**Product:** timing-belt linear module, size 45 (a 45 mm wide body), sold without a motor.

**Who needs it**
- Machine builders who move dispensing valves, spray guns and cameras on bench-sized machines. They buy a finished axis and add their own motor, switches and control.
- Middle price class. 1,500 a year.

**Performance**
- Stroke 230 mm; 95 mm of travel per input turn.
- 15 kg payload, centred on the table, module level.
- 0.5 m/s with 15 kg; 1 m/s with 5 kg.
- 15 kg accelerated at 3 m/s² with no more than 1.4 N m at the input. Torque peaks reach about 4 N m.
- Repeatability ±0.15 mm.
- An overrun at those speeds must end without hard contact.

**Size and mass**
- At most 520 mm long, 105 mm wide including the shaft end, and 65 mm high.
- At most 2.6 kg.

**What it fits**
- A flat machine bed, held with the customer's drop-in M5 nuts for slot 6 of the 20 series.
- Payload plates with M5 screws.
- Couplings for a 12 h6 shaft with a 4 mm DIN 6885 key, at least 20 mm of shaft free.
- A 57 mm stepper or a geared servo of up to 2.3 kg, its centre of mass 130 mm out. The customer adds it later, with its own flange and coupling, and it must line up without shimming.

**Environment and service**
- Indoors, light dust.
- Turning parts at the ends are covered.
- Belt tension can be reset with the payload in place.

**Our shop**
- Saws, CNC mills and lathes, presses and assembly benches. Regular suppliers cover castings, sheet metal, mouldings, extrusions, stampings, grinding, gears and coatings.

# The design

**What the numbers ask**

I start with the thrust. The payload and a carriage of about 0.5 kg, accelerated at 3 m/s², need 15.5 × 3 = 47 N. With a margin of 1.5 that is 70 N. At 95 mm a turn the pitch radius is 95 / 2π = 15.1 mm, so 70 N costs 1.06 N m. The 1.4 N m allowed gives 93 N, which leaves 23 N for drag. A peak of 4 N m puts 265 N into the belt, and that peak loads the belt, its clamps and the bearings.

A 5 mm pitch with 19 teeth gives the 95 mm exactly. At 1 m/s the shaft turns at about 630 rpm, which is easy for small sealed bearings.

**Where the belt runs**

The belt loop is 33 mm high over its backs. If I stand it on a low 20 mm profile and keep 14.5 mm for the carriage above, the table is at 67 mm, over the 65 allowed. So the loop goes into the beam. The upper run lies in an open channel, its back 1.2 mm below the beam's top. The lower run returns through a closed passage. A beam 43 mm high would hold all this, with the table at 57.5.

The motor asks for more. The shaft would stand 25.5 mm above the bed, so a 57 mm motor would reach 3 mm below the base, and a geared servo on the usual 60 mm frame 4.5 mm. I make the beam's foot 6 mm taller, and the lower belt passage grows with it to save weight. The beam is 49 mm high and the table stands at 63.5. The ends keep their height and hang 6 mm clear of the bed, or 4.85 mm at the screw heads under the floor plates.

The length adds up from the stroke: 230 of travel, 90 of carriage, two buffers of 17.5 and 5 spare make a 360 mm beam.

**Guiding 15 kg on thin rods**

Two round rods held only at their ends are the simplest guide. At 6 mm diameter and a 360 mm span, each with 74 N in the middle, they sag 74 × 360³ / (48 × 205,000 × 64) = 5.5 mm. Rods of 12 mm still sag 0.3 mm, and they crowd the belt in a 45 mm body. I keep 6 mm rods of hardened shaft steel and support them along their whole length, in seats in the beam's upper edges. Each seat wraps 200 degrees of the rod. The rod is laid in while the lip stands open, then the lip is rolled down. No screws are needed, and the outer side stays bare for the rollers.

Four bought track rollers with gothic grooves run there, about 50 mm apart along the beam and 59 mm across. Their axles are vertical, so the weight reaches them as an axial load of 38 N each. At the 30 degree contact this also spreads the rollers with 38 / tan 30° = 66 N. Two rollers are fixed. The other two hang from eccentric bushes with 0.6 mm throw, which turn out the play.

**Tensioning without touching the ends**

A sliding idler is the usual tensioner. It would make the idler end different from the drive end, and put the adjustment under a cover. I tension at the carriage instead, so both ends share block, cover, pulley and bearings.

Each belt end lies with six teeth in a toothed clamp, screwed to an anchor that slides in the carriage's keel. Two M4 screws pull each anchor inward and two M3 screws lock it. All are reached from the carriage's ends, under the payload. Each anchor moves 2 mm in and 1.5 mm out, together 7 mm, which is more than one tooth.

Pretension is 300 N. The two sides of the belt stretch together, so the shorter one takes most of any pull. With the carriage at a buffer, 43.5 mm of belt is free on one side and 734 mm on the other. At peak torque the short side rises to 550 N, or falls to 50 N when the pull reverses, so it never goes slack. In the first case the drive shaft carries 550 + 285 = 835 N, or about 420 N a bearing. A 12 × 24 × 6 bearing has a static rating of roughly 1.4 kN.

**The two ends**

Each bearing block is a U: a 5 mm web on the beam and two 6.5 mm cheeks. Two dowels locate it. Its four M4 screws have 7 mm heads that pass through the 8 mm between pulley and cheek, so a complete end comes off as a unit.

For the motor, a bracket on the beam would stack several joints between motor and shaft. I face one cheek of the block instead, and cut a 30 H7 pilot in the same set-up as the bearing seats. Four M4 threads stand on 22 × 30 mm. At 2 N m each screw clamps with 2 / (0.2 × 0.004) = 2.5 kN, and friction holds 4 × 2,500 × 0.15 × 18.6 mm = 28 N m against the 4 N m peak. The servo's overhang of 2.3 kg at 130 mm is 2.9 N m, or 49 N on each upper screw.

A moulded hood drops over each block. On the motor side its wall is scored from the inside, so the customer breaks out a window for the flange. Two trays per end close the shaft slots, and one of them also closes half the underside.

The motor's flange displaces the other tray. Where the end overhangs the bed, fingers could then reach the running belt from below. So a steel floor plate closes that half. Two M3 screws hold it under the block's cheek, and it stays in place when the tray comes off.

**Stopping an overrun**

The carriage's aluminium keel meets a polyurethane buffer in the channel. With a buffer 12.5 mm long, the end cap would touch the block after 4.5 mm. Five kilograms plus the carriage at 1 m/s is 0.5 × 5.5 × 1² = 2.75 J, about 2.9 J with the turning parts. For that buffer I estimate 3.4 to 4.2 mm of squeeze at 95 Shore A. A motor still pushing with 265 N adds 265 × 0.0042 = 1.1 J, which takes the upper figure to about 5 mm. A geared servo's rotor counts as well: one of 0.3 kg cm² behind a 5:1 gear turns at 330 rad/s and brings 0.5 × 0.00003 × 330² = 1.6 J, enough for 5.2 mm even with the motor off.

So the buffers are 17.5 mm long, which gives 9.5 mm of room. Everything together, 2.9 + 1.6 + 265 × 0.0074 = 6.5 J, squeezes them 4.2 × √(6.5 / 2.9 × 17.5 / 12.5) = 7.4 mm by the upper estimate.

**Making 1,500 a year**

That is 540 m of beam profile, enough for a die of our own. The section then gives the rod seats, nut slots, belt passages and screw ports for the price of a saw cut. Blocks, carriage, anchors and clamps are also sawn from 6063 profiles and milled. Hoods and trays are moulded ABS and the end caps glass-filled nylon. The floor plates are stamped from 1.5 mm galvanised sheet. Shafts are turned and ground C45, and the pulleys come from drawn toothed bar. Belt, bearings, rollers, keys, dowels and screws are bought. The module has no cables or hoses; switches go on the side slots.

**Assembly and service**

The rods go in first and the lips are rolled down. The carriage runs on and its play is set. One belt end is clamped in the open and slid into the keel. The belt is led through each bench-built end as that end is screwed on, then its other end is clamped and slid in. Tension is set by ear or phone: with the carriage on a buffer the free upper run is 278 mm, and √(300 / 0.061) / (2 × 0.278) = 126 Hz. Top cover, trays and hoods close it.

**Check against the brief**

- Size 45, 95 mm a turn: met.
- Stroke 230 mm: met, with 235 between buffers.
- Envelope: met, at 482 × 91 × 63.5 mm.
- Mass: estimated 2.2 kg against 2.6; to be weighed.
- 15 kg payload and both speeds: to be tested. A tall payload adds tilting load on the rollers; how high its centre of mass may lie must be worked out from their rating.
- 1.4 N m: to be tested; it holds if drag stays under 23 N.
- Peaks of 4 N m: to be tested. By the sums above the belt stays tight, and the bearings and motor screws hold. The belt's cords and teeth at 550 N, its clamps and their screws are not worked out, and must be before release.
- Repeatability ±0.15 mm: to be tested.
- Overrun: to be tested with the motor off, with it pushing, and with a geared servo's rotor on the shaft. With everything together the upper estimate leaves 9.5 − 7.4 = 2.1 mm before the cap touches. Such a blow can load the rollers beyond their static rating. That stays open: the load has to be calculated, and if it is too high the module needs longer, softer buffers or larger rollers. A runaway over the full stroke at full load is beyond the buffers; the customer's limit switches must prevent it.
- Bed, M5 nuts and M5 payload screws: met, with two 6.2 mm slots in the foot and eight M5 threads 10 mm deep in the table.
- Shaft: met, 12 h6 with a keyway for the 4 mm key and 22.5 mm free.
- Motor fitting: met. The pilot lines the motor up, with at most 0.034 mm of play round a 30 h6 spigot, and with the shaft 31.5 mm above the bed a 57 mm motor clears it by 3 mm and a 60 mm frame by 1.5 mm. The floor plate keeps the underside closed when the flange takes the tray's place.
- Covered ends: met as delivered for pulleys and belt. The shaft end that takes the coupling is bare, and stays an open point: the customer must be asked for a flange that encloses both.
- Light dust: not shown. The belt's upper run stays open to dust; felts wipe the rods. A run in dust must tell whether the channel needs a cover strip.
- Tension reset under payload: met, with 2 mm of take-up at each anchor, set from the carriage's ends.
- Price: not costed.

design.py (build123d, millimetres) builds the pieces and their assembly, and ends with product, the parts list, where each made piece names the folder of its shop programs. Its other words: bodies: what moves as one, the first standing still; joins: how the copies of a body hold; joints: a tree, each at 0 in the pose drawn; flexible: thin and springy; stops: copies that meet at the end of a range; couples: gears, screws, belts and cables; order: each copy with the way it comes from, and how far; show: about six seconds of the product at work; in_place: wound, tied or threaded where it sits; carries: the load of its use; yearly: how many are made in a year; spec: the ratings, loads, sizes and flows of such a product; tools: tool points with their payload; tolerances: datums, sizes and fits that matter, by piece. Part 1 of 2:

FILE: design.py
"""Single-axis timing-belt module, size 45: 230 stroke, 95 a turn, sold without a motor.

x runs along the beam towards the input shaft. The pieces of the beam, the ends and the carriage keep
their height above the underside of the hoods, which hang FOOT_H above the bed; shafts, pulleys, rollers
and screws stand on their own z axis.
"""
import math

from build123d import *


SIDES = (-1, 1)
STANDING = (Align.CENTER, Align.CENTER, Align.MIN)
LEAD_IN = 0.4  # chamfer at the mouth of a seat
DRAFT = 0.5  # degrees, on mouldings
CLEAR = {3: 3.4, 4: 4.5, 5: 5.5}  # clearance holes, ISO 273
PITCH = {3: 0.5, 4: 0.7, 5: 0.8}
CORE = {3: 2.5, 4: 3.3, 5: 4.2}  # tap drills
SUNK_HEAD = 2.24  # times the thread, ISO 10642

# Beam
BEAM_L, BEAM_W, BEAM_H, BEAM_R = 360, 45, 43, 0.5
FOOT_H = 6  # the beam reaches this far below the ends, so that a motor on a 60 mm frame clears the bed
SHOULDER_Z, SHOULDER_R, NECK_W = 31.5, 1.2, 41.4  # the beam narrows under the rods, to clear the rollers
MOUTH_W, MOUTH_Z = 28, 41  # open channel for the upper run of the belt
CHANNEL_W, CHANNEL_Z = 21, 26  # its lower part, in which the carriage's keel runs
RETURN_Z0, RETURN_Z1 = 2.3, 14.7  # closed passage for the lower run
HOLLOW_Z0, HOLLOW_Z1 = 17.2, 23.5
SIDE_HOLLOW_Y, SIDE_HOLLOW_Z, SIDE_HOLLOW_W, SIDE_HOLLOW_H = 18, 26.5, 3.5, 7
TEE_MOUTH, TEE_LIP, TEE_W, TEE_FLANK, TEE_DEPTH = 6.2, 1.8, 11, 3.4, 6.1  # slot 6 of 20-series profiles, for drop-in M5 hammer nuts
SIDE_TEE_Z = 15
FOOT_TEE_Y = 10
FLUTE_R, FLUTE_Z = 0.6, (3, 5.5, 8, 21.5, 24, 26.5, 29)
PORT_Y, WEB_PORT_Z, FOOT_PORT_Z, PORT_DEPTH = 13.5, 37.5, 9, 13  # M4 screw ports, in line with the gap between pulley and cheek
DOWEL_D, DOWEL_L, DOWEL_FIT, DOWEL_DEPTH, DOWEL_POINT = 3, 10, 0.02, 7, 0.9  # ISO 2338, tight in the block and sliding in the beam

# Guide rods: each is laid in its seat, and the lip is rolled down on it from end to end
ROD_D, ROD_Y, ROD_Z = 6, 19, 39.5
ROD_PLAY, ROD_CHAMFER = 0.01, 0.6  # h6
ROD_L = BEAM_L - 1  # clear of both blocks, so that the seat alone places it
SEAT_FROM, SEAT_WRAP = 102, 200  # degrees round the rod, from the tip of the lip
LIP_R, LIP_OPEN = 0.3, 0.2  # the lip's tip, and how much higher it stands as extruded
SEAT_MOUTH = SEAT_FROM + SEAT_WRAP - 270  # degrees above level at which the rod goes in

# Belt and pulleys, HTD 5M
BELT_PITCH, BELT_W = 5, 15
BELT_BACK, BELT_LAND = 1.17, 0.57  # back and land, from the pitch line
TOOTH_R, TOOTH_H = 1.45, 2.06
PULLEY_TEETH = 19
LEAD = PULLEY_TEETH * BELT_PITCH
PITCH_R = LEAD / (2 * math.pi)
PULLEY_R = PITCH_R - BELT_LAND
GROOVE_W, GROOVE_DEPTH, GROOVE_TIP_R = 3.1, 2.16, 0.45  # round-bottomed HTD form with straight flanks
PULLEY_FACE, PULLEY_BORE = 16.4, 14  # H7; it passes freely over the bearing seats
FLANGE_D, FLANGE_T, FLANGE_SEAT_D, FLANGE_PLAY = 34, 0.8, 23, 0.1
FLARE_D, FLARE = 29.5, 10  # outside the teeth the flanges flare by 10 degrees, ISO 5294
SWAGE_W, SWAGE_H = 0.5, 0.5  # the lip that is swaged over each flange
PULLEY_L = PULLEY_FACE + 2 * (FLANGE_T + SWAGE_H)
SET_SCREW_L, SET_SCREW_GROOVES = 3, (0, 5)  # one over the key, one on the shaft
PEAK_TORQUE = 4  # N m at the input, an estimate: 265 N in the belt
PRETENSION = 300  # N, so that the slack side keeps about 50 N at peak torque, wherever the carriage stands

# Shafts and bearings
AXIS_IN, AXIS_Z = 24, 25.5  # from the end of the beam, and above the underside of the hoods
AXIS_X = BEAM_L / 2 + AXIS_IN
SHAFT_D, SHAFT_PLAY, SHAFT_CHAMFER = 12, 0.01, 0.6  # 12 h6
SHAFT_END, INPUT_END = 26, 50  # from the middle of the belt
SHOULDER_AT, SHOULDER_CHAMFER = 17.3, 0.3  # the pulley's seat ends in a shoulder for each inner ring
COLLAR_D, COLLAR_W = 16, 2  # the pulley stops on it
KEY_W, KEY_L, KEY_IN_SHAFT, KEY_IN_HUB = 5, 16, 3, 2.3  # DIN 6885 A
INPUT_KEY_AT, INPUT_KEY_W, INPUT_KEY_DEPTH = 40, 4, 2.5  # keyway for the user's coupling, DIN 6885
BEARING_D, BEARING_W, BEARING_FLANGE_D, BEARING_FLANGE_T = 24, 6, 26.5, 1.5  # F6901-2RS C3
INNER_RING_D, OUTER_RING_BORE, SEAL_D, SEAL_SINK, BEARING_CHAMFER = 15, 15.5, 21.4, 0.3, 0.3
JOURNAL_D, HOUSING_D = SHAFT_D + 0.005, BEARING_D + 0.01  # k5 and H7: the inner rings are tight, the outer rings slide
CLIP_AT = SHOULDER_AT + BEARING_W
SHAFT_CLIP_T, SHAFT_GROOVE_DEPTH, SHAFT_GROOVE_W = 1, 0.25, 1.1  # DIN 471; the same groove relieves each ground shoulder
END_FLOAT = 0.2  # of shaft and bearings, between the two shoulders of the block
FLANGE_BORE_D, FLANGE_BORE_AT = 27, CLIP_AT - BEARING_FLANGE_T - END_FLOAT / 2

BELT_TOP = AXIS_Z + PITCH_R + BELT_BACK
BELT_UNDER = AXIS_Z + PULLEY_R
BELT_TEETH = 177
BELT_GAP = 4 * AXIS_X + LEAD - BELT_TEETH * BELT_PITCH  # between its ends, under the carriage

# Bearing block, under the hood
BLOCK_L, BLOCK_W, BLOCK_Z0, BLOCK_Z1 = 47, 48, 2, 44.5
BLOCK_GAP, BLOCK_WEB = 35, 5  # its four screws clamp the web alone, and pass beside the fitted pulley
WINDOW_W, WINDOW_H, WINDOW_R, WINDOW_OFF = 19, 5.4, 2.2, 14.4  # belt windows, above and below the axis
BLOCK_THREAD, BLOCK_DRILL = 7.3, 8.5  # for the hood's screws
RELIEF_OFF, RELIEF_Z, RELIEF_DEPTH, RELIEF_R = 15, 17, 0.4, 3  # clears the draft of the hood's pads
PEG_D, PEG_HOLE_D = 3, 3.2  # pegs of the buffer and the trays

# Motor face: the cheek round the input shaft is faced, and takes a motor or gearbox flange with a spigot of 30 h6 x 2 and a foot of 29 x 37
MOTOR_SIDE = -1
PILOT_D, PILOT_LEAD_IN = 30, 0.5  # H7, down to the shoulder of the bearing
MOTOR_SCREW_OFF, MOTOR_SCREW_UP = 11, 15  # four M4 through the cheek, on 22 x 30 about the shaft
MOTOR_HOLES = [(AXIS_IN + sx * MOTOR_SCREW_OFF, MOTOR_SIDE * BLOCK_W / 2, AXIS_Z + sz * MOTOR_SCREW_UP) for sx in SIDES for sz in SIDES]

# Buffers: each lies in the channel under the belt, between the block's web and the carriage's keel.
BUFFER_L, BUFFER_W, BUFFER_H, BUFFER_R, BUFFER_Z = 17.5, 18, 7, 1, 30
BUFFER_PEG_Y, BARB_D, BARB_L = 4.5, 4, 2

# Hood
HOOD_L, HOOD_W, HOOD_H, HOOD_LEAN = 60, 55, 47, 10
HOOD_CORNER_R, HOOD_EDGE_R = 6, 2
HOOD_WALL, HOOD_INNER_R = 2.5, 0.5
HOOD_SLOT_W = 18
BAND_W, BAND_RISE, BAND_FOOT, BAND_LEAN, BAND_R = 32, 1, 0.3, 9, 5.5  # the raised band over the belt
RIB_COUNT, RIB_PITCH, RIB_W, RIB_RISE, RIB_FOOT, RIB_LEAN, RIB_R = 5, 6.5, 4, 2.2, 0.8, 8, 5.5
HOOD_SCREW_OFF, HOOD_SCREW_Z, HOOD_SINK_D, HOOD_SINK = 19, 14, 6.5, 1.9
HOOD_SCREW_X = [AXIS_IN + side * HOOD_SCREW_OFF for side in SIDES]
PAD_W, PAD_Z = 7, 9  # pads inside the walls, which the screws draw on to the block
KNOCKOUT_W, KNOCKOUT_TIE = 30.4, 4  # the wall over the motor face breaks out between the pads; a tie in the roof feeds it with melt
SCORE_W, SCORE_LAND, SCORE_SKIN = 2, 1, 0.9  # the groove round it, on the inside: across the roof, at its bottom in the wall, and what it leaves

# Trays: each stands on two pegs and closes the slot in the hood; the left one also closes half the underside, and a floor plate the motor's half
TRAY_Y, TONGUE_T, TRAY_PLAY, TRAY_BORE = 24.9, 2.1, 0.2, 12.8
TRAY_BACK_W, TRAY_BACK_H = 24, 11  # a plate between the block's cheek and the hood's wall, which keeps the tongue upright
CLIP_ROOM_D, CLIP_ROOM_DEPTH = 19, 0.6  # in the back of the tongue, for the turning circlip
TRAY_PEG_OFF, TRAY_PEG_Z, TRAY_PEG_L = 5.5, 8, 5
TRAY_PEG_X = [AXIS_IN + side * TRAY_PEG_OFF for side in SIDES]
FLOOR_L, FLOOR_T, FLOOR_GAP = 56.6, 1.5, 0.6
FLOOR_HOLES = [(x, MOTOR_SIDE * (BLOCK_W + BLOCK_GAP) / 4) for x in HOOD_SCREW_X]  # M3, in the middle of the cheek's underside

# Carriage
CARRIAGE_AT = 113
CARRIAGE_L, CARRIAGE_W, TABLE_Z, SKIRT_Z, CARRIAGE_R = 90, 82, 57.5, 29, 2
SKIRT_LINE_Z, SKIRT_LINE_R = 34, 0.5
STRADDLE_W, STRADDLE_Z = 47, 44
KEEL_W, KEEL_Z = 19.8, 27  # hangs in the beam's channel; its ends meet the buffers
TUNNEL_W, TUNNEL_Z, ROOF_Z = 15.8, 33, 46.5  # the anchors slide in the keel
TUNNEL_RELIEF_R = 0.8  # its corners are relieved, so that no edge of an anchor rides in them
RECESS_W, RECESS_Z = 42, 54.3
BRIDGE_L, NOTCH_R, NOTCH_Z = 73, 2.5, 43.5
TABLE_HOLES = [(sx * x, sy * y) for x, y in ((11.5, 29.5), (38.5, 34)) for sx in SIDES for sy in SIDES]
TABLE_THREAD, TABLE_DRILL = 10, 12.5  # M5

# Rollers, LFR 50/5-6
ROLLER_D, ROLLER_W, ROLLER_BORE, ROLLER_RING_D, ROLLER_RING_W = 17, 7, 5, 8.6, 8
ROLLER_REACH, ARCH_R, ARCH_ANGLE = 10.5, 3.5, 30  # from axle to rod; the gothic arch and where it touches
ROLLER_X, ROLLER_Y = 25, ROD_Y + ROLLER_REACH
ROLLER_POCKET_D, POCKET_Z = 19.5, 47.5
SPACER_D, SPACER_BORE, SPACER_NOSE_D, SPACER_NOSE = 15, 5.1, 8, 0.6  # thick enough to bridge the bore of a bush, with the screw at 6 N m
SPACER_L = POCKET_Z - ROD_Z - ROLLER_RING_W / 2

# Eccentric bushes: turned by the hexagon, locked by the roller's screw; they are drawn as set, on the carriage's body
THROW = 0.6
BUSH_D, BUSH_PLAY, BUSH_L = 10, 0.05, 5  # with room for the anodising
BUSH_HEAD_D, BUSH_HEAD_T, BUSH_HEX, BUSH_HEX_H = 14, 1.5, 8, 2.7  # the hexagon stays under the table
BUSH_SINK_D, BUSH_Z = 15, 53

# Belt anchors and clamps: each end of the belt is shut in its clamp in the open, and slides into the keel with its anchor
TAKE_UP = 2  # each anchor's way in; with its 1.5 out to the end cap, the two cover more than a tooth of the belt
ANCHOR_W, ANCHOR_T, ANCHOR_Z1 = 37, 5, 57
ANCHOR_X = BRIDGE_L / 2 + TAKE_UP
ANCHOR_TIP, ANCHOR_TONGUE_W = 2.5, 15.2
HOOK_X, HOOK_W, HOOK_H = 11, 1.6, 1.6  # a rib under the tongue: the belt's end stops at it, and the clamp's heel pulls on it
TENSION_Y, TENSION_Z = 13, 50.5  # these screws pull against the belt, across the take-up
TENSION_THREAD, TENSION_DRILL = 12, 14.5
LOCK_Y, LOCK_L = 4.5, 12  # these screws are then nipped against the carriage at 0.2 N m, and lock the setting
SLEEVE_D, SLEEVE_BORE, SLEEVE_L = 7, 4.2, 4.5
CLAMP_TEETH, CLAMP_W, CLAMP_T = 6, 15, 6.6
CLAMP_L = CLAMP_TEETH * BELT_PITCH
CLAMP_X = (BELT_GAP + CLAMP_L) / 2
CLAMP_SCREW_X, CLAMP_SCREW_Y, CLAMP_SINK_D, CLAMP_SINK = 7, 3.7, 5.8, 3.2

# Top cover
COVER_W, COVER_T = 41.2, 3
COVER_FLUTE_R, COVER_FLUTE_Y = 0.8, (9, 11.5, 14, 16.5, 19)
COVER_SCREW_Y, COVER_SINK_D = 14, 6.8

# End caps and wipers
CAP_W, CAP_T, CAP_Z0, CAP_Z1, CAP_R = 64, 8, 32.5, 54.5, 2.5
CAP_WALL, CAP_OPEN_W, CAP_OPEN_Z = 2, 46, 43.8
CAP_NOTCHES = ((TENSION_Y, 7.8), (LOCK_Y, 6.2))  # middle and width, round the heads of the screws
CAP_SCREW_Y, CAP_SCREW_Z, CAP_SINK_D, CAP_SINK = 26.5, 49.5, 6.2, 4.5
CAP_THREAD, CAP_DRILL = 7.5, 10
CAP_HOLLOW_Y, CAP_HOLLOW_W = 20.2, 3
WIPER_Y0, WIPER_Y1, WIPER_H, WIPER_T, WIPER_SQUEEZE = 20.9, 30, 7.6, 6, 0.8  # each felt is pressed a tenth of its length

TRAVEL = BEAM_L / 2 - BUFFER_L - CARRIAGE_L / 2  # from the middle to either buffer


def tan(degrees):
    return math.tan(math.radians(degrees))


def mirrored(*points):
    return [(side * a, b) for a, b in points for side in SIDES]


def tooth_section(width, depth):
    """A round-bottomed HTD tooth or groove, with its mouth on y = 0 and its bottom at -depth."""
    with BuildSketch(mode=Mode.PRIVATE) as section:
        with Locations((0, width / 2 - depth)):
            Circle(width / 2)
            Rectangle(width, depth, align=(Align.CENTER, Align.MIN))
    return section.sketch


# ---------------------------------------------------------------- beam and rods

PORTS = mirrored((PORT_Y, WEB_PORT_Z), (PORT_Y, FOOT_PORT_Z))
DOWELS = mirrored((PORT_Y, AXIS_Z))


def seat_opening(rolled):
    """The room of the rod at +y, about its axis, with the gap between the lips."""
    r, seat_to = (ROD_D - ROD_PLAY) / 2, SEAT_FROM + SEAT_WRAP
    with BuildSketch(mode=Mode.PRIVATE) as opening:
        Circle(r)
        Polygon((0, 0), *[Vector(ROD_D, 0).rotate(Axis.Z, a) for a in (seat_to, SEAT_MOUTH, SEAT_FROM)], align=None)
        if not rolled:
            Rectangle(ROD_D, 2 * r, rotation=SEAT_MOUTH, align=(Align.MIN, Align.CENTER))
    return opening.sketch


def beam_section(rolled=True):
    """With the lips rolled down on the rods, or open, as extruded."""
    with BuildSketch(mode=Mode.PRIVATE) as tee:
        Rectangle(TEE_MOUTH, 2 * TEE_LIP)
        with Locations((0, (TEE_LIP + TEE_FLANK) / 2)):
            Rectangle(TEE_W, TEE_FLANK - TEE_LIP)
        with Locations((0, (TEE_FLANK + TEE_DEPTH) / 2)):
            Trapezoid(TEE_W, TEE_DEPTH - TEE_FLANK, 45)
    with BuildSketch(mode=Mode.PRIVATE) as section:
        with Locations((0, (SHOULDER_Z - FOOT_H) / 2)):
            RectangleRounded(BEAM_W, SHOULDER_Z + FOOT_H, SHOULDER_R)
        Rectangle(NECK_W, ROD_Z, align=(Align.CENTER, Align.MIN))
        Rectangle(2 * ROD_Y, BEAM_H, align=(Align.CENTER, Align.MIN))
        if not rolled:
            for side in SIDES:
                Polygon(*[(side * y, z) for y, z in ((ROD_Y - ROD_D / 2, BEAM_H), (ROD_Y, BEAM_H), (ROD_Y, BEAM_H + LIP_OPEN))][::side], align=None)
        with Locations((0, BEAM_H)):
            Rectangle(MOUTH_W, 2 * (BEAM_H - MOUTH_Z), mode=Mode.SUBTRACT)
            Rectangle(CHANNEL_W, 2 * (BEAM_H - CHANNEL_Z), mode=Mode.SUBTRACT)
        with Locations(*mirrored((FOOT_TEE_Y, -FOOT_H)), *[Location((side * BEAM_W / 2, SIDE_TEE_Z), side * 90) for side in SIDES]):
            add(tee.sketch, mode=Mode.SUBTRACT)
        for z0, z1 in ((RETURN_Z0, RETURN_Z1), (HOLLOW_Z0, HOLLOW_Z1)):
            with Locations((0, (z0 + z1) / 2)):
                Rectangle(CHANNEL_W, z1 - z0, mode=Mode.SUBTRACT)
        with Locations(*mirrored((SIDE_HOLLOW_Y, SIDE_HOLLOW_Z))):
            Rectangle(SIDE_HOLLOW_W, SIDE_HOLLOW_H, mode=Mode.SUBTRACT)
        fillet(corners(section.face()), BEAM_R)
        seat = Pos(ROD_Y, ROD_Z) * seat_opening(rolled)
        add([seat, seat.mirror(Plane.YZ)], mode=Mode.SUBTRACT)
        fillet(ShapeList(corners(section.face())).group_by(Axis.Y)[-1], LIP_R)
        with Locations(*mirrored(*[(BEAM_W / 2, z) for z in FLUTE_Z])):
            Circle(FLUTE_R, mode=Mode.SUBTRACT)
        with Locations(*PORTS):
            Circle(CORE[4] / 2, mode=Mode.SUBTRACT)
    return section.sketch


def corners(face):
    """The vertices of a flat face at which its outline has a kink."""
    ways = {}
    for edge in face.edges():
        for end in (0, 1):
            ways.setdefault(tuple(round(c, 3) for c in edge @ end), []).append(edge % end)
    return [v for v in face.vertices() if abs(Vector.dot(*ways[tuple(round(c, 3) for c in v)])) < 0.99]


def beam_body(rolled):
    with BuildPart() as beam:
        with BuildSketch(Plane.YZ):
            add(beam_section(rolled))
        extrude(amount=BEAM_L / 2, both=True)
        for side in SIDES:
            with Locations(Plane((side * BEAM_L / 2, 0, 0), (0, side, 0), (side, 0, 0))):
                with Locations(*PORTS):
                    Hole(4 / 2, PORT_DEPTH)
                with Locations(*DOWELS):
                    CounterSinkHole((DOWEL_D + DOWEL_FIT) / 2, DOWEL_D / 2 + LEAD_IN, DOWEL_DEPTH, 90)
                    with Locations((0, 0, -DOWEL_DEPTH - DOWEL_POINT)):
                        Cone(0, DOWEL_D / 2, DOWEL_POINT, align=STANDING, mode=Mode.SUBTRACT)
    return beam.part


def make_beam():
    return beam_body(True)


def make_guide_rod():
    with BuildPart() as rod:
        Cylinder((ROD_D - ROD_PLAY) / 2, ROD_L)
        chamfer(rod.edges().filter_by(GeomType.CIRCLE), ROD_CHAMFER)
    return rod.part


# ---------------------------------------------------------------- the two ends

def tapped(d, thread, drill):
    """A blind tapped hole that runs down from z = 0: the thread, the drill below it and its point."""
    tip = CORE[d] / 2 / tan(70)
    with BuildPart(mode=Mode.PRIVATE) as hole:
        with BuildSketch(Plane.XZ):
            Polygon((0, 0), (0, -drill - tip), (CORE[d] / 2, -drill), (CORE[d] / 2, -thread), (d / 2, -thread), (d / 2, 0), align=None)
        revolve(axis=Axis.Z)
    return hole.part


def block_section():
    with BuildSketch(mode=Mode.PRIVATE) as section:
        Rectangle(BLOCK_L, BLOCK_W, align=(Align.MIN, Align.CENTER))
        with Locations((BLOCK_WEB, 0)):
            Rectangle(BLOCK_L, BLOCK_GAP, align=(Align.MIN, Align.CENTER), mode=Mode.SUBTRACT)
        fillet([v for v in section.vertices() if v.X > 0], BEAM_R)
    return section.sketch


def make_bearing_block():
    with BuildPart() as block:
        with BuildSketch(Plane.XY.offset(BLOCK_Z0)):
            add(block_section())
        extrude(amount=BLOCK_Z1 - BLOCK_Z0)
        with BuildSketch(Plane.YZ):
            with Locations(*[(0, AXIS_Z + side * WINDOW_OFF) for side in SIDES]):
                RectangleRounded(WINDOW_W, WINDOW_H, WINDOW_R)
        extrude(amount=BLOCK_WEB, mode=Mode.SUBTRACT)
        chamfer([e for w in block.faces().sort_by(Axis.X)[0].inner_wires() for e in w.edges()], LEAD_IN)
        with BuildSketch(Plane.XY.offset(AXIS_Z)):  # one bore for both bearings, with a shoulder for each flange
            with Locations((AXIS_IN, 0)):
                Rectangle(HOUSING_D / 2, BLOCK_W, align=(Align.MIN, Align.CENTER))
            for side in SIDES:
                with Locations((AXIS_IN, side * (FLANGE_BORE_AT + BLOCK_W / 2) / 2)):
                    Rectangle((PILOT_D if side == MOTOR_SIDE else FLANGE_BORE_D) / 2, BLOCK_W / 2 - FLANGE_BORE_AT, align=(Align.MIN, Align.CENTER))
                with Locations((AXIS_IN + HOUSING_D / 2, side * BLOCK_W / 2)):  # one cone leads into both steps
                    RegularPolygon(BLOCK_W / 2 - FLANGE_BORE_AT + SHOULDER_CHAMFER, 4)
            with Locations((AXIS_IN + PILOT_D / 2, MOTOR_SIDE * BLOCK_W / 2)):
                RegularPolygon(PILOT_LEAD_IN, 4)
        revolve(axis=Axis((AXIS_IN, 0, AXIS_Z), (0, 1, 0)), mode=Mode.SUBTRACT)
        with Locations(*[Location(spot, (-MOTOR_SIDE * 90, 0, 0)) for spot in MOTOR_HOLES]):
            Hole(4 / 2, BLOCK_W / 2)
        with Locations(Plane((0, 0, 0), (0, -1, 0), (-1, 0, 0))):  # the face that meets the beam
            with Locations(*PORTS):
                Hole(CLEAR[4] / 2, BLOCK_WEB)
            with Locations(*DOWELS):
                CounterSinkHole((DOWEL_D - DOWEL_FIT) / 2, DOWEL_D / 2 + LEAD_IN, BLOCK_WEB, 90)
            with Locations(*mirrored((BUFFER_PEG_Y, BUFFER_Z))):
                CounterSinkHole(PEG_HOLE_D / 2, PEG_HOLE_D / 2 + LEAD_IN, BLOCK_WEB, 90)
        with Locations(*[Location((x, side * BLOCK_W / 2, TRAY_PEG_Z), (-side * 90, 0, 0)) for x in TRAY_PEG_X for side in SIDES]):
            CounterSinkHole(PEG_HOLE_D / 2, PEG_HOLE_D / 2 + LEAD_IN, BLOCK_W / 2, 90)
        with Locations(*[Location((x, side * BLOCK_W / 2, HOOD_SCREW_Z), (-side * 90, 0, 0)) for x in HOOD_SCREW_X for side in SIDES]):
            add(tapped(3, BLOCK_THREAD, BLOCK_DRILL), mode=Mode.SUBTRACT)
        with Locations(*[Location((x, y, BLOCK_Z0), (180, 0, 0)) for x, y in FLOOR_HOLES]):
            add(tapped(3, BLOCK_THREAD, BLOCK_DRILL), mode=Mode.SUBTRACT)
        for side in SIDES:
            with BuildSketch(Plane.XZ.offset(side * (BLOCK_W - RELIEF_DEPTH) / 2)):
                with Locations(*[(AXIS_IN + end * (RELIEF_OFF + BLOCK_L / 2), RELIEF_Z) for end in SIDES]):
                    RectangleRounded(BLOCK_L, BLOCK_Z1, RELIEF_R, align=(Align.CENTER, Align.MIN))
            extrude(amount=RELIEF_DEPTH / 2, both=True, mode=Mode.SUBTRACT)
    return block.part


def hood_form(length, width, height, lean, corner_r, edge_r=0):
    """A drafted form of the hood: it stands on z = 0, starts at x = 0 and leans at its outer end."""
    slope = height * tan(DRAFT)
    with BuildPart(mode=Mode.PRIVATE) as form:
        with BuildSketch(Plane.XZ) as side_view:
            Polygon((0, 0), (length, 0), (length - height * tan(lean), height), (slope, height), align=None)
            fillet(side_view.vertices().group_by(Axis.Y)[-1].sort_by(Axis.X)[-1], corner_r)
        extrude(amount=width, both=True)
        with BuildSketch(Plane.YZ):
            Trapezoid(width, 2 * height, 90 - DRAFT, align=(Align.CENTER, Align.MIN))
        extrude(amount=length, mode=Mode.INTERSECT)
        if edge_r:
            rims = [e for e in form.edges() if abs(e.center().Y) > width / 4 and e.center().Z > 1 and e.center().X > 1]
            fillet(rims, edge_r)
    return form.part


def hood_outside():
    with BuildPart(mode=Mode.PRIVATE) as outside:
        add(hood_form(HOOD_L, HOOD_W, HOOD_H, HOOD_LEAN, HOOD_CORNER_R, HOOD_EDGE_R))
        add(hood_form(HOOD_L + BAND_FOOT, BAND_W, HOOD_H + BAND_RISE, BAND_LEAN, BAND_R))
        with GridLocations(0, RIB_PITCH, 1, RIB_COUNT):
            add(hood_form(HOOD_L + RIB_FOOT, RIB_W, HOOD_H + RIB_RISE, RIB_LEAN, RIB_R))
    return outside.part


def knockout_score():
    """The groove that runs up both sides of the knock-out and across the roof, and stops a skin short of the outside."""
    depth = HOOD_WALL - SCORE_SKIN
    with BuildPart(mode=Mode.PRIVATE) as score:
        with BuildSketch():
            with Locations(Location((AXIS_IN, MOTOR_SIDE * (HOOD_W / 2 - SCORE_SKIN)), 90 + MOTOR_SIDE * 90)):
                Rectangle(KNOCKOUT_W, depth + SCORE_W, align=(Align.CENTER, Align.MIN))
                Trapezoid(KNOCKOUT_W - 2 * SCORE_LAND, depth, 45, align=(Align.CENTER, Align.MIN), mode=Mode.SUBTRACT)
                Rectangle(KNOCKOUT_TIE, depth + SCORE_W, align=(Align.CENTER, Align.MIN), mode=Mode.SUBTRACT)
        extrude(amount=HOOD_H, taper=DRAFT)
        add(hood_form(HOOD_L, HOOD_W - 2 * SCORE_SKIN, HOOD_H - SCORE_SKIN, HOOD_LEAN, HOOD_CORNER_R, HOOD_EDGE_R - SCORE_SKIN), mode=Mode.INTERSECT)
    return score.part


def hood_room():
    w = HOOD_WALL
    with BuildPart(mode=Mode.PRIVATE) as room:
        add(hood_form(HOOD_L - w, HOOD_W - 2 * w, BLOCK_Z1, HOOD_LEAN, HOOD_CORNER_R - w - 1, HOOD_INNER_R))
        add(hood_form(HOOD_L + BAND_FOOT - w, BAND_W - 2 * w, BLOCK_Z1 + BAND_RISE, BAND_LEAN, BAND_R - w))
        with BuildSketch(Plane.XY.offset(PAD_Z)):
            with Locations(*[(x, side * ((BLOCK_W + w) / 2 + (RELIEF_Z - PAD_Z) * tan(DRAFT))) for x in HOOD_SCREW_X for side in SIDES]):
                Rectangle(PAD_W, w)
        extrude(amount=HOOD_H, taper=-DRAFT, mode=Mode.SUBTRACT)
        add(knockout_score())
    return room.part


def hood_openings(side, reach):
    """The slot for the shaft and the two sunk screw holes of one wall, out to y = side * reach."""
    wall = Plane((0, side * BLOCK_W / 2, 0), (1, 0, 0), (0, -1, 0))
    floor = HOOD_W / 2 - HOOD_SINK - BLOCK_W / 2
    with BuildPart(mode=Mode.PRIVATE) as openings:
        with BuildSketch(wall):
            with Locations((AXIS_IN, AXIS_Z)):
                Circle(HOOD_SLOT_W / 2)
                Rectangle(HOOD_SLOT_W, AXIS_Z, align=(Align.CENTER, Align.MAX))
            with Locations(*[(x, HOOD_SCREW_Z) for x in HOOD_SCREW_X]):
                Circle(CLEAR[3] / 2)
        extrude(amount=-side * (reach - BLOCK_W / 2))
        with BuildSketch(wall.offset(-side * floor)):
            with Locations(*[(x, HOOD_SCREW_Z) for x in HOOD_SCREW_X]):
                Circle(HOOD_SINK_D / 2)
        extrude(amount=-side * (reach - BLOCK_W / 2 - floor))
    return openings.part


def make_hood():
    with BuildPart() as hood:
        add(hood_outside())
        add(hood_room(), mode=Mode.SUBTRACT)
        for side in SIDES:
            add(hood_openings(side, HOOD_W), mode=Mode.SUBTRACT)
    return hood.part


def make_buffer():
    """x = 0 is the face on the block; two barbed pegs snap through its web."""
    with BuildPart() as buffer:
        with BuildSketch():
            RectangleRounded(BUFFER_L, BUFFER_W, BUFFER_R, align=(Align.MAX, Align.CENTER))
        extrude(amount=BUFFER_H / 2, both=True, taper=DRAFT)
        for side in SIDES:
            with BuildSketch():
                with Locations((0, side * BUFFER_PEG_Y)):
                    Polygon((-BUFFER_R, 0), (BLOCK_WEB + BARB_L, 0), (BLOCK_WEB + BARB_L, PEG_D / 3), (BLOCK_WEB, BARB_D / 2), (BLOCK_WEB, PEG_D / 2), (-BUFFER_R, PEG_D / 2), align=None)
            revolve(axis=Axis((0, side * BUFFER_PEG_Y, 0), (1, 0, 0)))
    return buffer.part


def clip_room():
    """The recess in the back of the tongue at +y."""
    with BuildPart(mode=Mode.PRIVATE) as room:
        with Locations(Location((AXIS_IN, TRAY_Y, AXIS_Z), (-90, 0, 0))):
            Cone(CLIP_ROOM_D / 2 + CLIP_ROOM_DEPTH, CLIP_ROOM_D / 2, CLIP_ROOM_DEPTH, align=STANDING)
    return room.part


def tray(mirrored_copy):
    with BuildPart() as part:
        wall = Plane.XZ.offset(-TRAY_Y)
        with BuildSketch(wall):  # the tongue in the hood's slot
            with Locations((AXIS_IN, AXIS_Z)):
                Circle(HOOD_SLOT_W / 2 - TRAY_PLAY)
                Rectangle(HOOD_SLOT_W - 2 * TRAY_PLAY, AXIS_Z, align=(Align.CENTER, Align.MAX))
        extrude(amount=-TONGUE_T)
        with BuildSketch(wall):  # the plate on the block's cheek
            with Locations((AXIS_IN, 0)):
                Rectangle(TRAY_BACK_W, TRAY_BACK_H, align=(Align.CENTER, Align.MIN))
        extrude(amount=TRAY_Y - BLOCK_W / 2, taper=DRAFT)
        with BuildSketch(wall):  # the pegs in the block's cheek
            with Locations(*[(x, TRAY_PEG_Z) for x in TRAY_PEG_X]):
                Circle(PEG_D / 2)
        extrude(amount=TRAY_PEG_L, taper=DRAFT)
        if not mirrored_copy:  # on the motor's side the floor is a plate of its own
            with BuildSketch(wall):
                with Locations((TRAY_PLAY, 0)):
                    Rectangle(FLOOR_L, FLOOR_T, align=Align.MIN)
            extrude(amount=TRAY_Y - FLOOR_GAP / 2, taper=DRAFT)
        with BuildSketch(wall):
            with Locations((AXIS_IN, AXIS_Z)):
                Circle(TRAY_BORE / 2)
        extrude(amount=-TONGUE_T, taper=-DRAFT, mode=Mode.SUBTRACT)
        add(clip_room(), mode=Mode.SUBTRACT)
        if mirrored_copy:
            mirror(about=Plane.XZ, mode=Mode.REPLACE)
    return part.part


def make_left_tray():
    return tray(False)


def make_right_tray():
    return tray(True)


def make_floor_plate():
    """Closes the underside on the motor's side, and stays when a motor's flange takes the tray's place."""
    y0, y1 = FLOOR_GAP / 2, BLOCK_W / 2 - TRAY_PLAY
    with BuildPart() as plate:
        with BuildSketch(Plane.XY.offset(BLOCK_Z0 - FLOOR_T)):
            with Locations((TRAY_PLAY + FLOOR_L / 2, MOTOR_SIDE * (y0 + y1) / 2)):
                Rectangle(FLOOR_L, y1 - y0)
            with Locations(*FLOOR_HOLES):
                Circle(CLEAR[3] / 2, mode=Mode.SUBTRACT)
        extrude(amount=FLOOR_T)
    return plate.part


# ---------------------------------------------------------------- shafts and pulleys

PULLEY_KEYWAY = (0, PULLEY_BORE, KEY_W, KEY_IN_SHAFT)  # middle, diameter of the shaft, width, depth
INPUT_KEYWAY = (INPUT_KEY_AT, SHAFT_D, INPUT_KEY_W, INPUT_KEY_DEPTH)
SHAFT_GROOVES = [*[(SHAFT_D, side * (z + SHAFT_GROOVE_W / 2)) for z in (SHOULDER_AT, CLIP_AT) for side in SIDES],
                 (PULLEY_BORE, (PULLEY_L - SHAFT_GROOVE_W) / 2)]  # diameter of the shaft, middle


def shaft(top, keyways):
    """z = 0 is the middle of the belt; the keyways face +x. The diameters step down from the collar to -z, the end that enters."""
    with BuildPart() as part:
        with Locations((0, 0, -SHAFT_END)):
            Cylinder((SHAFT_D - SHAFT_PLAY) / 2, SHAFT_END + top, align=STANDING)
        chamfer(part.edges().filter_by(GeomType.CIRCLE), SHAFT_CHAMFER)
        Cylinder(JOURNAL_D / 2, 2 * CLIP_AT)
        Cylinder((PULLEY_BORE - SHAFT_PLAY) / 2, 2 * SHOULDER_AT)
        chamfer(part.edges().filter_by(GeomType.CIRCLE).group_by(SortBy.RADIUS)[-1], SHOULDER_CHAMFER)
        with BuildSketch(Plane.XZ):
            with Locations(*[(d / 2 - SHAFT_GROOVE_DEPTH, z) for d, z in SHAFT_GROOVES]):
                Rectangle(SHAFT_D, SHAFT_GROOVE_W, align=(Align.MIN, Align.CENTER))
        revolve(axis=Axis.Z, mode=Mode.SUBTRACT)
        with Locations((0, 0, PULLEY_L / 2)):
            Cylinder(COLLAR_D / 2, COLLAR_W, align=STANDING)
        for z, d, width, depth in keyways:
            with BuildSketch(Plane.YZ.offset(d / 2 - depth)):
                with Locations((0, z)):
                    SlotOverall(KEY_L, width, rotation=90)
            extrude(amount=depth, mode=Mode.SUBTRACT)
    return part.part


def make_input_shaft():
    return shaft(INPUT_END, (PULLEY_KEYWAY, INPUT_KEYWAY))


def make_idler_shaft():
    return shaft(SHAFT_END, (PULLEY_KEYWAY,))


def pulley_section():
    with BuildSketch(mode=Mode.PRIVATE) as section:
        Circle(PULLEY_R)
        with PolarLocations(PULLEY_R, PULLEY_TEETH):
            add(tooth_section(GROOVE_W, GROOVE_DEPTH), rotation=-90, mode=Mode.SUBTRACT)
        fillet(corners(section.face()), GROOVE_TIP_R)
    return section.sketch


SET_SCREW_ANGLES = [groove * 360 / PULLEY_TEETH for groove in SET_SCREW_GROOVES]


def pulley_blank():
    """The pulley before its flanges are swaged on. The keyway and the first groove face +x."""
    with BuildPart(mode=Mode.PRIVATE) as pulley:
        extrude(pulley_section(), PULLEY_FACE / 2, both=True)
        Cylinder(FLANGE_SEAT_D / 2, PULLEY_L)
        Hole(PULLEY_BORE / 2)
        chamfer([e for e in pulley.edges().filter_by(GeomType.CIRCLE) if math.isclose(e.radius, PULLEY_BORE / 2)], LEAD_IN)
        Box(PULLEY_BORE / 2 + KEY_IN_HUB, KEY_W, PULLEY_L, align=(Align.MIN, Align.CENTER, Align.CENTER), mode=Mode.SUBTRACT)
        with Locations(*[Rot(0, 0, angle) * Rot(0, 90, 0) for angle in SET_SCREW_ANGLES]):
            Cylinder(3 / 2, PULLEY_R, align=STANDING, mode=Mode.SUBTRACT)
    return pulley.part


def make_pulley():
    seat = FLANGE_SEAT_D / 2
    with BuildPart() as pulley:
        add(pulley_blank())
        with BuildSketch(Plane.XZ):  # the swaged lips
            with Locations(*[(seat + SWAGE_W / 2, side * (PULLEY_L - SWAGE_H) / 2) for side in SIDES]):
                Rectangle(SWAGE_W, SWAGE_H)
        revolve(axis=Axis.Z)
        with BuildSketch(Plane.XZ):  # the rings that the swaging tool leaves
            with Locations(*[(seat - 2 * SWAGE_W, side * PULLEY_L / 2) for side in SIDES]):
                RegularPolygon(SWAGE_H, 4)
        revolve(axis=Axis.Z, mode=Mode.SUBTRACT)
    return pulley.part


def flange_faces(inside, outside):
    """The face toward the belt and the back of a flange, as (radius, z) from inside to outside."""
    bend, back_bend = FLARE_D / 2, FLARE_D / 2 - FLANGE_T * tan(FLARE / 2)
    return [[(inside, z), (r, z), (outside, z + (outside - r) * tan(FLARE))] for r, z in ((bend, 0), (back_bend, FLANGE_T))]


def make_pulley_flange():
    face, back = flange_faces((FLANGE_SEAT_D + FLANGE_PLAY) / 2, FLANGE_D / 2)
    with BuildPart() as flange:
        with BuildSketch(Plane.XZ):
            Polygon(*face, *reversed(back), align=None)
        revolve(axis=Axis.Z)
    return flange.part


# ---------------------------------------------------------------- carriage

BUSH_SPOTS = [(side * ROLLER_X, -ROLLER_Y) for side in SIDES]
AXLE_SPOTS = [(side * ROLLER_X, ROLLER_Y) for side in SIDES]


def carriage_section():
    with BuildSketch(mode=Mode.PRIVATE) as section:
        with Locations((0, SKIRT_Z)):
            Rectangle(CARRIAGE_W, TABLE_Z - SKIRT_Z, align=(Align.CENTER, Align.MIN))
        fillet(section.vertices().group_by(Axis.Y)[-1], CARRIAGE_R)
        with Locations((0, SKIRT_Z)):
            Rectangle(STRADDLE_W, 2 * (STRADDLE_Z - SKIRT_Z), mode=Mode.SUBTRACT)
        with Locations((0, KEEL_Z)):
            Rectangle(KEEL_W, ROOF_Z - KEEL_Z, align=(Align.CENTER, Align.MIN))
        with Locations((0, TABLE_Z)):
            Rectangle(RECESS_W, 2 * (TABLE_Z - RECESS_Z), mode=Mode.SUBTRACT)
        fillet(corners(section.face()), BEAM_R)
        with Locations((0, TUNNEL_Z)):
            Rectangle(TUNNEL_W, ROOF_Z - TUNNEL_Z, align=(Align.CENTER, Align.MIN), mode=Mode.SUBTRACT)
        with Locations(*mirrored(*[(TUNNEL_W / 2 - TUNNEL_RELIEF_R, z) for z in (TUNNEL_Z, ROOF_Z)])):
            Circle(TUNNEL_RELIEF_R, mode=Mode.SUBTRACT)
        with Locations(*mirrored((CARRIAGE_W / 2, SKIRT_LINE_Z))):
            Circle(SKIRT_LINE_R, mode=Mode.SUBTRACT)
    return section.sketch


def make_carriage():
    with BuildPart() as carriage:
        with BuildSketch(Plane.YZ):
            add(carriage_section())
        extrude(amount=CARRIAGE_L / 2, both=True)
        with BuildSketch(Plane.XY.offset(NOTCH_Z)):  # notches for the heads of the anchors
            with Locations(*mirrored((CARRIAGE_L / 2, 0))):
                RectangleRounded(CARRIAGE_L - BRIDGE_L, RECESS_W, NOTCH_R)
        extrude(amount=TABLE_Z, mode=Mode.SUBTRACT)
        with Locations(*[(x, y, 0) for x, y in BUSH_SPOTS + AXLE_SPOTS]):  # roller pockets
            Cylinder(ROLLER_POCKET_D / 2, POCKET_Z, align=STANDING, mode=Mode.SUBTRACT)
        with Locations(Plane.XY.offset(TABLE_Z)):
            with Locations(*BUSH_SPOTS):
                CounterBoreHole(BUSH_D / 2, BUSH_SINK_D / 2, TABLE_Z - BUSH_Z, TABLE_Z - POCKET_Z)
            with Locations(*AXLE_SPOTS):
                Hole(5 / 2, TABLE_Z - POCKET_Z)
            with Locations(*TABLE_HOLES):
                add(tapped(5, TABLE_THREAD, TABLE_DRILL), mode=Mode.SUBTRACT)
        with Locations(*[(x, y, BUSH_Z - LEAD_IN) for x, y in BUSH_SPOTS]):
            Cone(BUSH_D / 2, BUSH_D / 2 + LEAD_IN, LEAD_IN, align=STANDING, mode=Mode.SUBTRACT)
        with Locations(*[(0, side * COVER_SCREW_Y, RECESS_Z) for side in SIDES]):
            Hole(3 / 2, RECESS_Z - STRADDLE_Z)
        for side in SIDES:
            end = Plane((side * CARRIAGE_L / 2, 0, 0), (0, side, 0), (side, 0, 0))
            with Locations(end):
                with Locations(*[(side * TENSION_Y, TENSION_Z, (BRIDGE_L - CARRIAGE_L) / 2) for side in SIDES]):
                    add(tapped(4, TENSION_THREAD, TENSION_DRILL), mode=Mode.SUBTRACT)
                with Locations(*mirrored((CAP_SCREW_Y, CAP_SCREW_Z))):
                    add(tapped(3, CAP_THREAD, CAP_DRILL), mode=Mode.SUBTRACT)
    return carriage.part


def cover_section():
    with BuildSketch(mode=Mode.PRIVATE) as section:
        with Locations((0, COVER_T / 2)):
            RectangleRounded(COVER_W, COVER_T, BEAM_R)
        with Locations(*mirrored(*[(y, COVER_T) for y in COVER_FLUTE_Y])):
            Circle(COVER_FLUTE_R, mode=Mode.SUBTRACT)
    return section.sketch


def make_top_cover():
    with BuildPart() as cover:
        with BuildSketch(Plane.YZ):
            add(cover_section())
        extrude(amount=BRIDGE_L / 2, both=True)
        with Locations(*[(0, side * COVER_SCREW_Y, COVER_T) for side in SIDES]):
            CounterSinkHole(CLEAR[3] / 2, COVER_SINK_D / 2, counter_sink_angle=90)
    return cover.part


def anchor_section():
    """Seen from the side, with x measured from the middle of the carriage: a tongue on the belt, with its hook, and a head."""
    x1 = ANCHOR_X + ANCHOR_T
    with BuildSketch(mode=Mode.PRIVATE) as section:
        Polygon((ANCHOR_TIP, BELT_TOP), (x1, BELT_TOP), (x1, ANCHOR_Z1), (ANCHOR_X, ANCHOR_Z1), (ANCHOR_X, ROOF_Z), (ANCHOR_TIP, ROOF_Z), align=None)
        with Locations((HOOK_X, BELT_TOP)):
            Rectangle(HOOK_W, HOOK_H, align=(Align.MIN, Align.MAX))
        fillet(section.vertices(), GROOVE_TIP_R)
    return section.sketch


def make_belt_anchor():
    with BuildPart() as anchor:
        with BuildSketch(Plane.XZ):
            add(anchor_section())
        extrude(amount=ANCHOR_W / 2, both=True)
        for side in SIDES:  # the tongue fits the keel, and the head clears the beam
            with Locations((0, side * (ANCHOR_TONGUE_W + ANCHOR_W) / 2, 0)):
                Box(2 * ANCHOR_X, ANCHOR_W, ANCHOR_Z1, align=STANDING, mode=Mode.SUBTRACT)
                Box(2 * CARRIAGE_L, ANCHOR_W, STRADDLE_Z, align=STANDING, mode=Mode.SUBTRACT)
        with Locations(*[(CLAMP_SCREW_X, side * CLAMP_SCREW_Y, ROOF_Z) for side in SIDES]):
            CounterBoreHole(CLEAR[3] / 2, CLAMP_SINK_D / 2, CLAMP_SINK)
        with Locations(Plane.YZ.offset(ANCHOR_X + ANCHOR_T)):
            with Locations(*mirrored((TENSION_Y, TENSION_Z))):
                Hole(CLEAR[4] / 2, ANCHOR_T)
            with Locations(*mirrored((LOCK_Y, TENSION_Z))):
                Hole(3 / 2, ANCHOR_T)
    return anchor.part


def clamp_section():
    """In the place that it has under its anchor: a heel for the screws, and the toothed jaw."""
    x1, z0 = CLAMP_X + CLAMP_L / 2, BELT_UNDER - CLAMP_T
    with BuildSketch(mode=Mode.PRIVATE) as section:
        Polygon((ANCHOR_TIP, z0), (x1, z0), (x1, BELT_UNDER), (HOOK_X, BELT_UNDER), (HOOK_X, BELT_TOP), (ANCHOR_TIP, BELT_TOP), align=None)
        with Locations((CLAMP_X, BELT_UNDER)):
            with GridLocations(BELT_PITCH, 0, CLAMP_TEETH, 1):
                add(tooth_section(GROOVE_W, GROOVE_DEPTH), mode=Mode.SUBTRACT)
        fillet(corners(section.face()), GROOVE_TIP_R)
    return section.sketch


def make_belt_clamp():
    with BuildPart() as clamp:
        with BuildSketch(Plane.XZ):
            add(clamp_section())
        extrude(amount=CLAMP_W / 2, both=True)
        with Locations(*[(CLAMP_SCREW_X, side * CLAMP_SCREW_Y, BELT_TOP) for side in SIDES]):
            Hole(3 / 2)
    return clamp.part


def make_tension_sleeve():
    with BuildPart() as sleeve:
        Cylinder(SLEEVE_D / 2, SLEEVE_L, align=STANDING)
        Hole(SLEEVE_BORE / 2)
    return sleeve.part


def make_roller_spacer():
    with BuildPart() as spacer:
        Cylinder(SPACER_NOSE_D / 2, SPACER_NOSE, align=STANDING)
        with Locations((0, 0, SPACER_NOSE)):
            Cylinder(SPACER_D / 2, SPACER_L - SPACER_NOSE, align=STANDING)
        Hole(SPACER_BORE / 2)
    return spacer.part


def make_eccentric_bush():
    """z = 0 is the underside of the head. The thread and the hexagon stand THROW off the axis, towards +x."""
    with BuildPart() as bush:
        with Locations((0, 0, -BUSH_L)):
            Cylinder((BUSH_D - BUSH_PLAY) / 2, BUSH_L, align=STANDING)
        chamfer(bush.edges().sort_by(Axis.Z)[0], LEAD_IN)
        Cylinder(BUSH_HEAD_D / 2, BUSH_HEAD_T, align=STANDING)
        with BuildSketch(Plane.XY.offset(BUSH_HEAD_T)):
            with Locations((THROW, 0)):
                RegularPolygon(BUSH_HEX / 2, 6, major_radius=False)
        extrude(amount=BUSH_HEX_H)
        with Locations((THROW, 0, 0)):
            Hole(5 / 2)
    return bush.part


def cap_hollows():
    """What the mould's core leaves open in the back of an end cap: two hollows and the wipers' pockets."""
    with BuildPart(mode=Mode.PRIVATE) as hollows:
        with BuildSketch(Plane.YZ):
            with Locations(*mirrored((CAP_HOLLOW_Y, (CAP_OPEN_Z + CAP_Z1) / 2))):
                RectangleRounded(CAP_HOLLOW_W, CAP_Z1 - CAP_OPEN_Z - 2 * CAP_WALL, BEAM_R)
            with Locations(*mirrored(((WIPER_Y0 + WIPER_Y1) / 2, ROD_Z))):
                Rectangle(WIPER_Y1 - WIPER_Y0, WIPER_H)
        extrude(amount=WIPER_T, taper=DRAFT)
    return hollows.part


def make_end_cap():
    """x = 0 is the face on the carriage."""
    with BuildPart() as cap:
        with BuildSketch(Plane.YZ) as outline:
            with Locations((0, (CAP_Z0 + CAP_Z1) / 2)):
                RectangleRounded(CAP_W, CAP_Z1 - CAP_Z0, CAP_R)
            with Locations((0, CAP_Z0)):
                Rectangle(CAP_OPEN_W, 2 * (CAP_OPEN_Z - CAP_Z0), mode=Mode.SUBTRACT)
            for y, width in CAP_NOTCHES:
                with Locations(*mirrored((y, CAP_Z1))):
                    SlotCenterToCenter(2 * (CAP_Z1 - TENSION_Z), width, rotation=90, mode=Mode.SUBTRACT)
        extrude(amount=CAP_T, taper=DRAFT)
        add(cap_hollows(), mode=Mode.SUBTRACT)
        with BuildSketch(Plane.YZ.offset(CAP_T - CAP_SINK)):
            with Locations(*mirrored((CAP_SCREW_Y, CAP_SCREW_Z))):
                Circle(CAP_SINK_D / 2)
        extrude(amount=CAP_SINK, taper=-DRAFT, mode=Mode.SUBTRACT)
        with Locations(Plane.YZ):
            with Locations(*mirrored((CAP_SCREW_Y, CAP_SCREW_Z))):
                Hole(CLEAR[3] / 2)
    return cap.part


def wiper_section():
    """The origin is the axis of the rod."""
    with BuildSketch(mode=Mode.PRIVATE) as section:
        with Locations((WIPER_Y0 - ROD_Y, 0)):
            Rectangle(WIPER_Y1 - WIPER_Y0, WIPER_H, align=(Align.MIN, Align.CENTER))
        with Locations((-WIPER_SQUEEZE, 0)):
            Circle(ROD_D / 2, mode=Mode.SUBTRACT)
        fillet(section.vertices(), BEAM_R)
    return section.sketch


def make_wiper():
    with BuildPart() as wiper:
        extrude(wiper_section(), WIPER_T / 2, both=True)
    return wiper.part


# ---------------------------------------------------------------- bought parts

def on_belt(s, out):
    """The point that lies s along the belt, from the end that points to the input shaft, and out from its pitch line."""
    run, wrap = 2 * AXIS_X, LEAD / 2
    half, s = divmod(s + CARRIAGE_AT + BELT_GAP / 2 + AXIS_X, run + wrap)
    turn, way = max(s - run, 0) / PITCH_R, (-1) ** half
    return way * (min(s, run) - AXIS_X + (PITCH_R + out) * math.sin(turn)), way * (PITCH_R + out) * math.cos(turn)


def make_belt():
    length, back, land, flank = BELT_TEETH * BELT_PITCH, PITCH_R + BELT_BACK, -BELT_LAND, TOOTH_R - TOOTH_H - BELT_LAND
    with BuildSketch(Plane.XY, mode=Mode.PRIVATE) as loop:
        with BuildLine():
            Line(on_belt(0, land), on_belt(0, BELT_BACK))
            Line(on_belt(length, land), on_belt(length, BELT_BACK))
            for side, end in zip(SIDES, (length, 0)):
                Line(on_belt(end, BELT_BACK), (side * AXIS_X, back))
                ThreePointArc((side * AXIS_X, back), (side * (AXIS_X + back), 0), (side * AXIS_X, -back))
            Line((-AXIS_X, -back), (AXIS_X, -back))
            teeth, last = [], on_belt(0, land)
            for k in range(BELT_TEETH):
                s = (k + 0.5) * BELT_PITCH
                root, tip = on_belt(s - TOOTH_R, land), [on_belt(s - TOOTH_R, flank), on_belt(s, land - TOOTH_H), on_belt(s + TOOTH_R, flank)]
                teeth += [Edge.make_line(last, root), Edge.make_line(root, tip[0]), Edge.make_three_point_arc(*tip), Edge.make_line(tip[2], last := on_belt(s + TOOTH_R, land))]
            add(teeth + [Edge.make_line(last, on_belt(length, land))])
        make_face()
    with BuildPart() as belt:
        extrude(Plane.XZ * loop.sketch, BELT_W / 2, both=True)
    return belt.part


def pulley_turn(side):
    """How a pulley stands, so that its grooves meet the belt's teeth and the input shaft's keyway faces away from the table."""
    to_top = AXIS_X - CARRIAGE_AT - BELT_GAP / 2 + (side < 0) * (2 * AXIS_X + LEAD / 2)
    first_tooth = (BELT_PITCH / 2 - to_top) % BELT_PITCH
    return side * 90 - (first_tooth + (6 if side > 0 else 9) * BELT_PITCH) / LEAD * 360


def ring(outside, bore, width):
    with BuildPart() as part:
        Cylinder(outside / 2, width, align=STANDING)
        Hole(bore / 2)
    return part.part


def make_bearing_inner():
    return ring(INNER_RING_D, SHAFT_D, BEARING_W)

def make_bearing_outer():
    with BuildPart() as outer:
        Cylinder(BEARING_D / 2, BEARING_W, align=STANDING)
        chamfer(outer.edges().sort_by(Axis.Z)[0], BEARING_CHAMFER)
        with Locations((0, 0, BEARING_W - BEARING_FLANGE_T)):
            Cylinder(BEARING_FLANGE_D / 2, BEARING_FLANGE_T, align=STANDING)
        with Locations((0, 0, 0), (0, 0, BEARING_W)):
            Cylinder(SEAL_D / 2, 2 * SEAL_SINK, mode=Mode.SUBTRACT)
        Hole(OUTER_RING_BORE / 2)
    return outer.part


def make_roller_inner():
    with BuildPart() as inner:
        Cylinder(ROLLER_RING_D / 2, ROLLER_RING_W)
        Hole(ROLLER_BORE / 2)
    return inner.part


def make_roller_outer():
    off = ARCH_R - (ROD_D - ROD_PLAY) / 2
    centres = [(ROLLER_REACH + off * math.cos(math.radians(ARCH_ANGLE)), side * off * math.sin(math.radians(ARCH_ANGLE))) for side in SIDES]
    with BuildPart() as outer:
        Cylinder(ROLLER_D / 2, ROLLER_W)
        Hole(ROLLER_RING_D / 2 + 0.05)
        with BuildSketch(Plane.XZ):
            with Locations(centres[0]):
                Circle(ARCH_R)
            with Locations(centres[1]):
                Circle(ARCH_R, mode=Mode.INTERSECT)
        revolve(axis=Axis.Z, mode=Mode.SUBTRACT)
    return outer.part


def make_shaft_circlip():
    inner, back, lug, lug_w, gap = SHAFT_D / 2 - SHAFT_GROOVE_DEPTH, 1.8, 3.3, 3.4, 3.3
    with BuildPart() as clip:
        with BuildSketch():
            with Locations((0, 0.2 * back)):
                Circle(inner + 0.8 * back)
            Rectangle(gap + 2 * lug_w, inner + lug, align=(Align.CENTER, Align.MAX))
            Circle(inner + lug, mode=Mode.INTERSECT)
            Circle(inner, mode=Mode.SUBTRACT)
            Rectangle(gap, 2 * inner, align=(Align.CENTER, Align.MAX), mode=Mode.SUBTRACT)
            with Locations(*mirrored(((gap + lug_w) / 2, -6.5))):
                Circle(0.85, mode=Mode.SUBTRACT)
        extrude(amount=SHAFT_CLIP_T)
    return clip.part


def make_dowel():
    with BuildPart() as dowel:
        Cylinder(DOWEL_D / 2, DOWEL_L, align=STANDING)
        chamfer(dowel.edges().filter_by(GeomType.CIRCLE), 0.1 * DOWEL_D)
    return dowel.part


def make_key():
    with BuildPart() as key:
        with BuildSketch():
            SlotOverall(KEY_L, KEY_W)
        extrude(amount=KEY_W)
    return key.part


def socket_screw(outline, key, depth):
    """A screw from half its section, with a hexagon socket in its top."""
    top = max(z for r, z in outline)
    with BuildPart() as screw:
        with BuildSketch(Plane.XZ):
            Polygon(*outline, align=None)
        revolve(axis=Axis.Z)
        with BuildSketch(Plane.XY.offset(top)):
            RegularPolygon(key / 2, 6, major_radius=False)
        extrude(amount=-depth, mode=Mode.SUBTRACT)
    return screw.part


def shank(d, length):
    return [(0, -length), (0.38 * d, -length), (d / 2, 0.12 * d - length)]


def make_cap_screw(d, length):
    head, key = {3: (5.5, 2.5), 4: (7, 3), 5: (8.5, 4)}[d]  # ISO 4762
    return socket_screw([*shank(d, length), (d / 2, 0), (head / 2, 0), (head / 2, 0.9 * d), (0.45 * head, d), (0, d)], key, 0.55 * d)


def make_button_screw(d, length):
    head, high, key = {3: (5.7, 1.65, 2)}[d]  # ISO 7380
    with BuildPart() as screw:
        with BuildSketch(Plane.XZ):
            with BuildLine():
                Polyline((0.2 * head, high), (0, high), *shank(d, length), (d / 2, 0), (head / 2, 0), (head / 2, 0.15 * high))
                RadiusArc((head / 2, 0.15 * high), (0.2 * head, high), -0.6 * head)
            make_face()
        revolve(axis=Axis.Z)
        with BuildSketch(Plane.XY.offset(high)):
            RegularPolygon(key / 2, 6, major_radius=False)
        extrude(amount=-0.6 * high, mode=Mode.SUBTRACT)
    return screw.part


def make_sunk_screw(d, length):
    head = SUNK_HEAD * d
    return socket_screw([*shank(d, length), (d / 2, (d - head) / 2), (head / 2, 0), (0, 0)], 2, 1.3)


def make_set_screw(d, length):
    return socket_screw([*shank(d, length), (d / 2, 0), (0, 0)], d / 2, length / 2)  # ISO 4026


# ---------------------------------------------------------------- assembly

TURNS = (0, 180)  # the drive end first, then the idler end
ENDS = [Rot(0, 0, turn) * Pos(BEAM_L / 2, 0, FOOT_H) for turn in TURNS]
AXES = [Location((side * AXIS_X, 0, FOOT_H + AXIS_Z), (90, 0, pulley_turn(side))) for side in (1, -1)]
CHEEKS = [Location((side * AXIS_X, 0, FOOT_H + AXIS_Z), (90, 0, 0)) * Rot(0, turn, 0) for side in (1, -1) for turn in TURNS]
HUBS = [axis * Rot(0, turn, 0) for axis in AXES for turn in TURNS]
CARRIAGE = Pos(CARRIAGE_AT, 0, FOOT_H)
HALVES = [CARRIAGE * Rot(0, 0, turn) for turn in TURNS]
ROLLER_SPOTS = [(x - math.copysign(THROW, x), y) for x, y in BUSH_SPOTS] + AXLE_SPOTS
ROLLERS = [CARRIAGE * Pos(x, y, ROD_Z) for x, y in ROLLER_SPOTS]
OUTWARD, INWARD = Rot(0, 90, 0), Rot(0, -90, 0)
SET_SCREW_SEATS = (PULLEY_BORE / 2 - KEY_IN_SHAFT + KEY_W, (PULLEY_BORE - SHAFT_PLAY) / 2)

if __name__ == "__main__":
    rod, block, hood, buffer = make_guide_rod(), make_bearing_block(), make_hood(), make_buffer()
    left_tray, right_tray, floor_plate, dowel = make_left_tray(), make_right_tray(), make_floor_plate(), make_dowel()
    pulley, flange, key, set_screw = make_pulley(), make_pulley_flange(), make_key(), make_set_screw(3, SET_SCREW_L)
    inner, outer, shaft_clip = make_bearing_inner(), make_bearing_outer(), make_shaft_circlip()
    anchor, clamp, sleeve, cap, wiper = make_belt_anchor(), make_belt_clamp(), make_tension_sleeve(), make_end_cap(), make_wiper()
    roller_inner, roller_outer, spacer, bush = make_roller_inner(), make_roller_outer(), make_roller_spacer(), make_eccentric_bush()
    web_screw, roller_screw = make_cap_screw(4, 16), make_cap_screw(5, 20)
    hood_screw, cover_screw = make_button_screw(3, 8), make_sunk_screw(3, 10)
    tension_screw, lock_screw, clamp_screw, cap_screw = make_cap_screw(4, 20), make_cap_screw(3, LOCK_L), make_cap_screw(3, 8), make_cap_screw(3, 10)
    assembly = Compound(children=[
        Pos(0, 0, FOOT_H) * make_beam(),  # Beam-1
        *[Pos(0, side * ROD_Y, FOOT_H + ROD_Z) * OUTWARD * rod for side in SIDES],  # Guide rod
        *[end * block for end in ENDS],  # Bearing block
        *[end * Pos(BLOCK_WEB, y, z) * OUTWARD * web_screw for end in ENDS for y, z in PORTS],  # Web screw
        *[end * Pos(BLOCK_WEB, y, z) * INWARD * dowel for end in ENDS for y, z in DOWELS],  # Dowel
        *[end * Pos(0, 0, BUFFER_Z) * buffer for end in ENDS],  # Buffer
        *[end * hood for end in ENDS],  # Hood
        *[end * Location((x, side * (HOOD_W / 2 - HOOD_SINK), HOOD_SCREW_Z), (-side * 90, 0, 0)) * hood_screw for end in ENDS for side in SIDES for x in HOOD_SCREW_X],  # Hood screw
        *[cheek * Pos(0, 0, SHOULDER_AT) * outer for cheek in CHEEKS],  # Bearing outer ring
        *[cheek * Pos(0, 0, SHOULDER_AT) * inner for cheek in CHEEKS],  # Bearing inner ring
        *[end * left_tray for end in ENDS],  # Left tray
        *[end * right_tray for end in ENDS],  # Right tray
        *[end * floor_plate for end in ENDS],  # Floor plate
        *[end * Location((x, y, BLOCK_Z0 - FLOOR_T), (180, 0, 0)) * hood_screw for end in ENDS for x, y in FLOOR_HOLES],  # Floor screw
        AXES[0] * make_input_shaft(),  # Input shaft-1
        AXES[1] * make_idler_shaft(),  # Idler shaft-1
        *[hub * Pos(0, 0, CLIP_AT) * shaft_clip for hub in HUBS],  # Shaft circlip
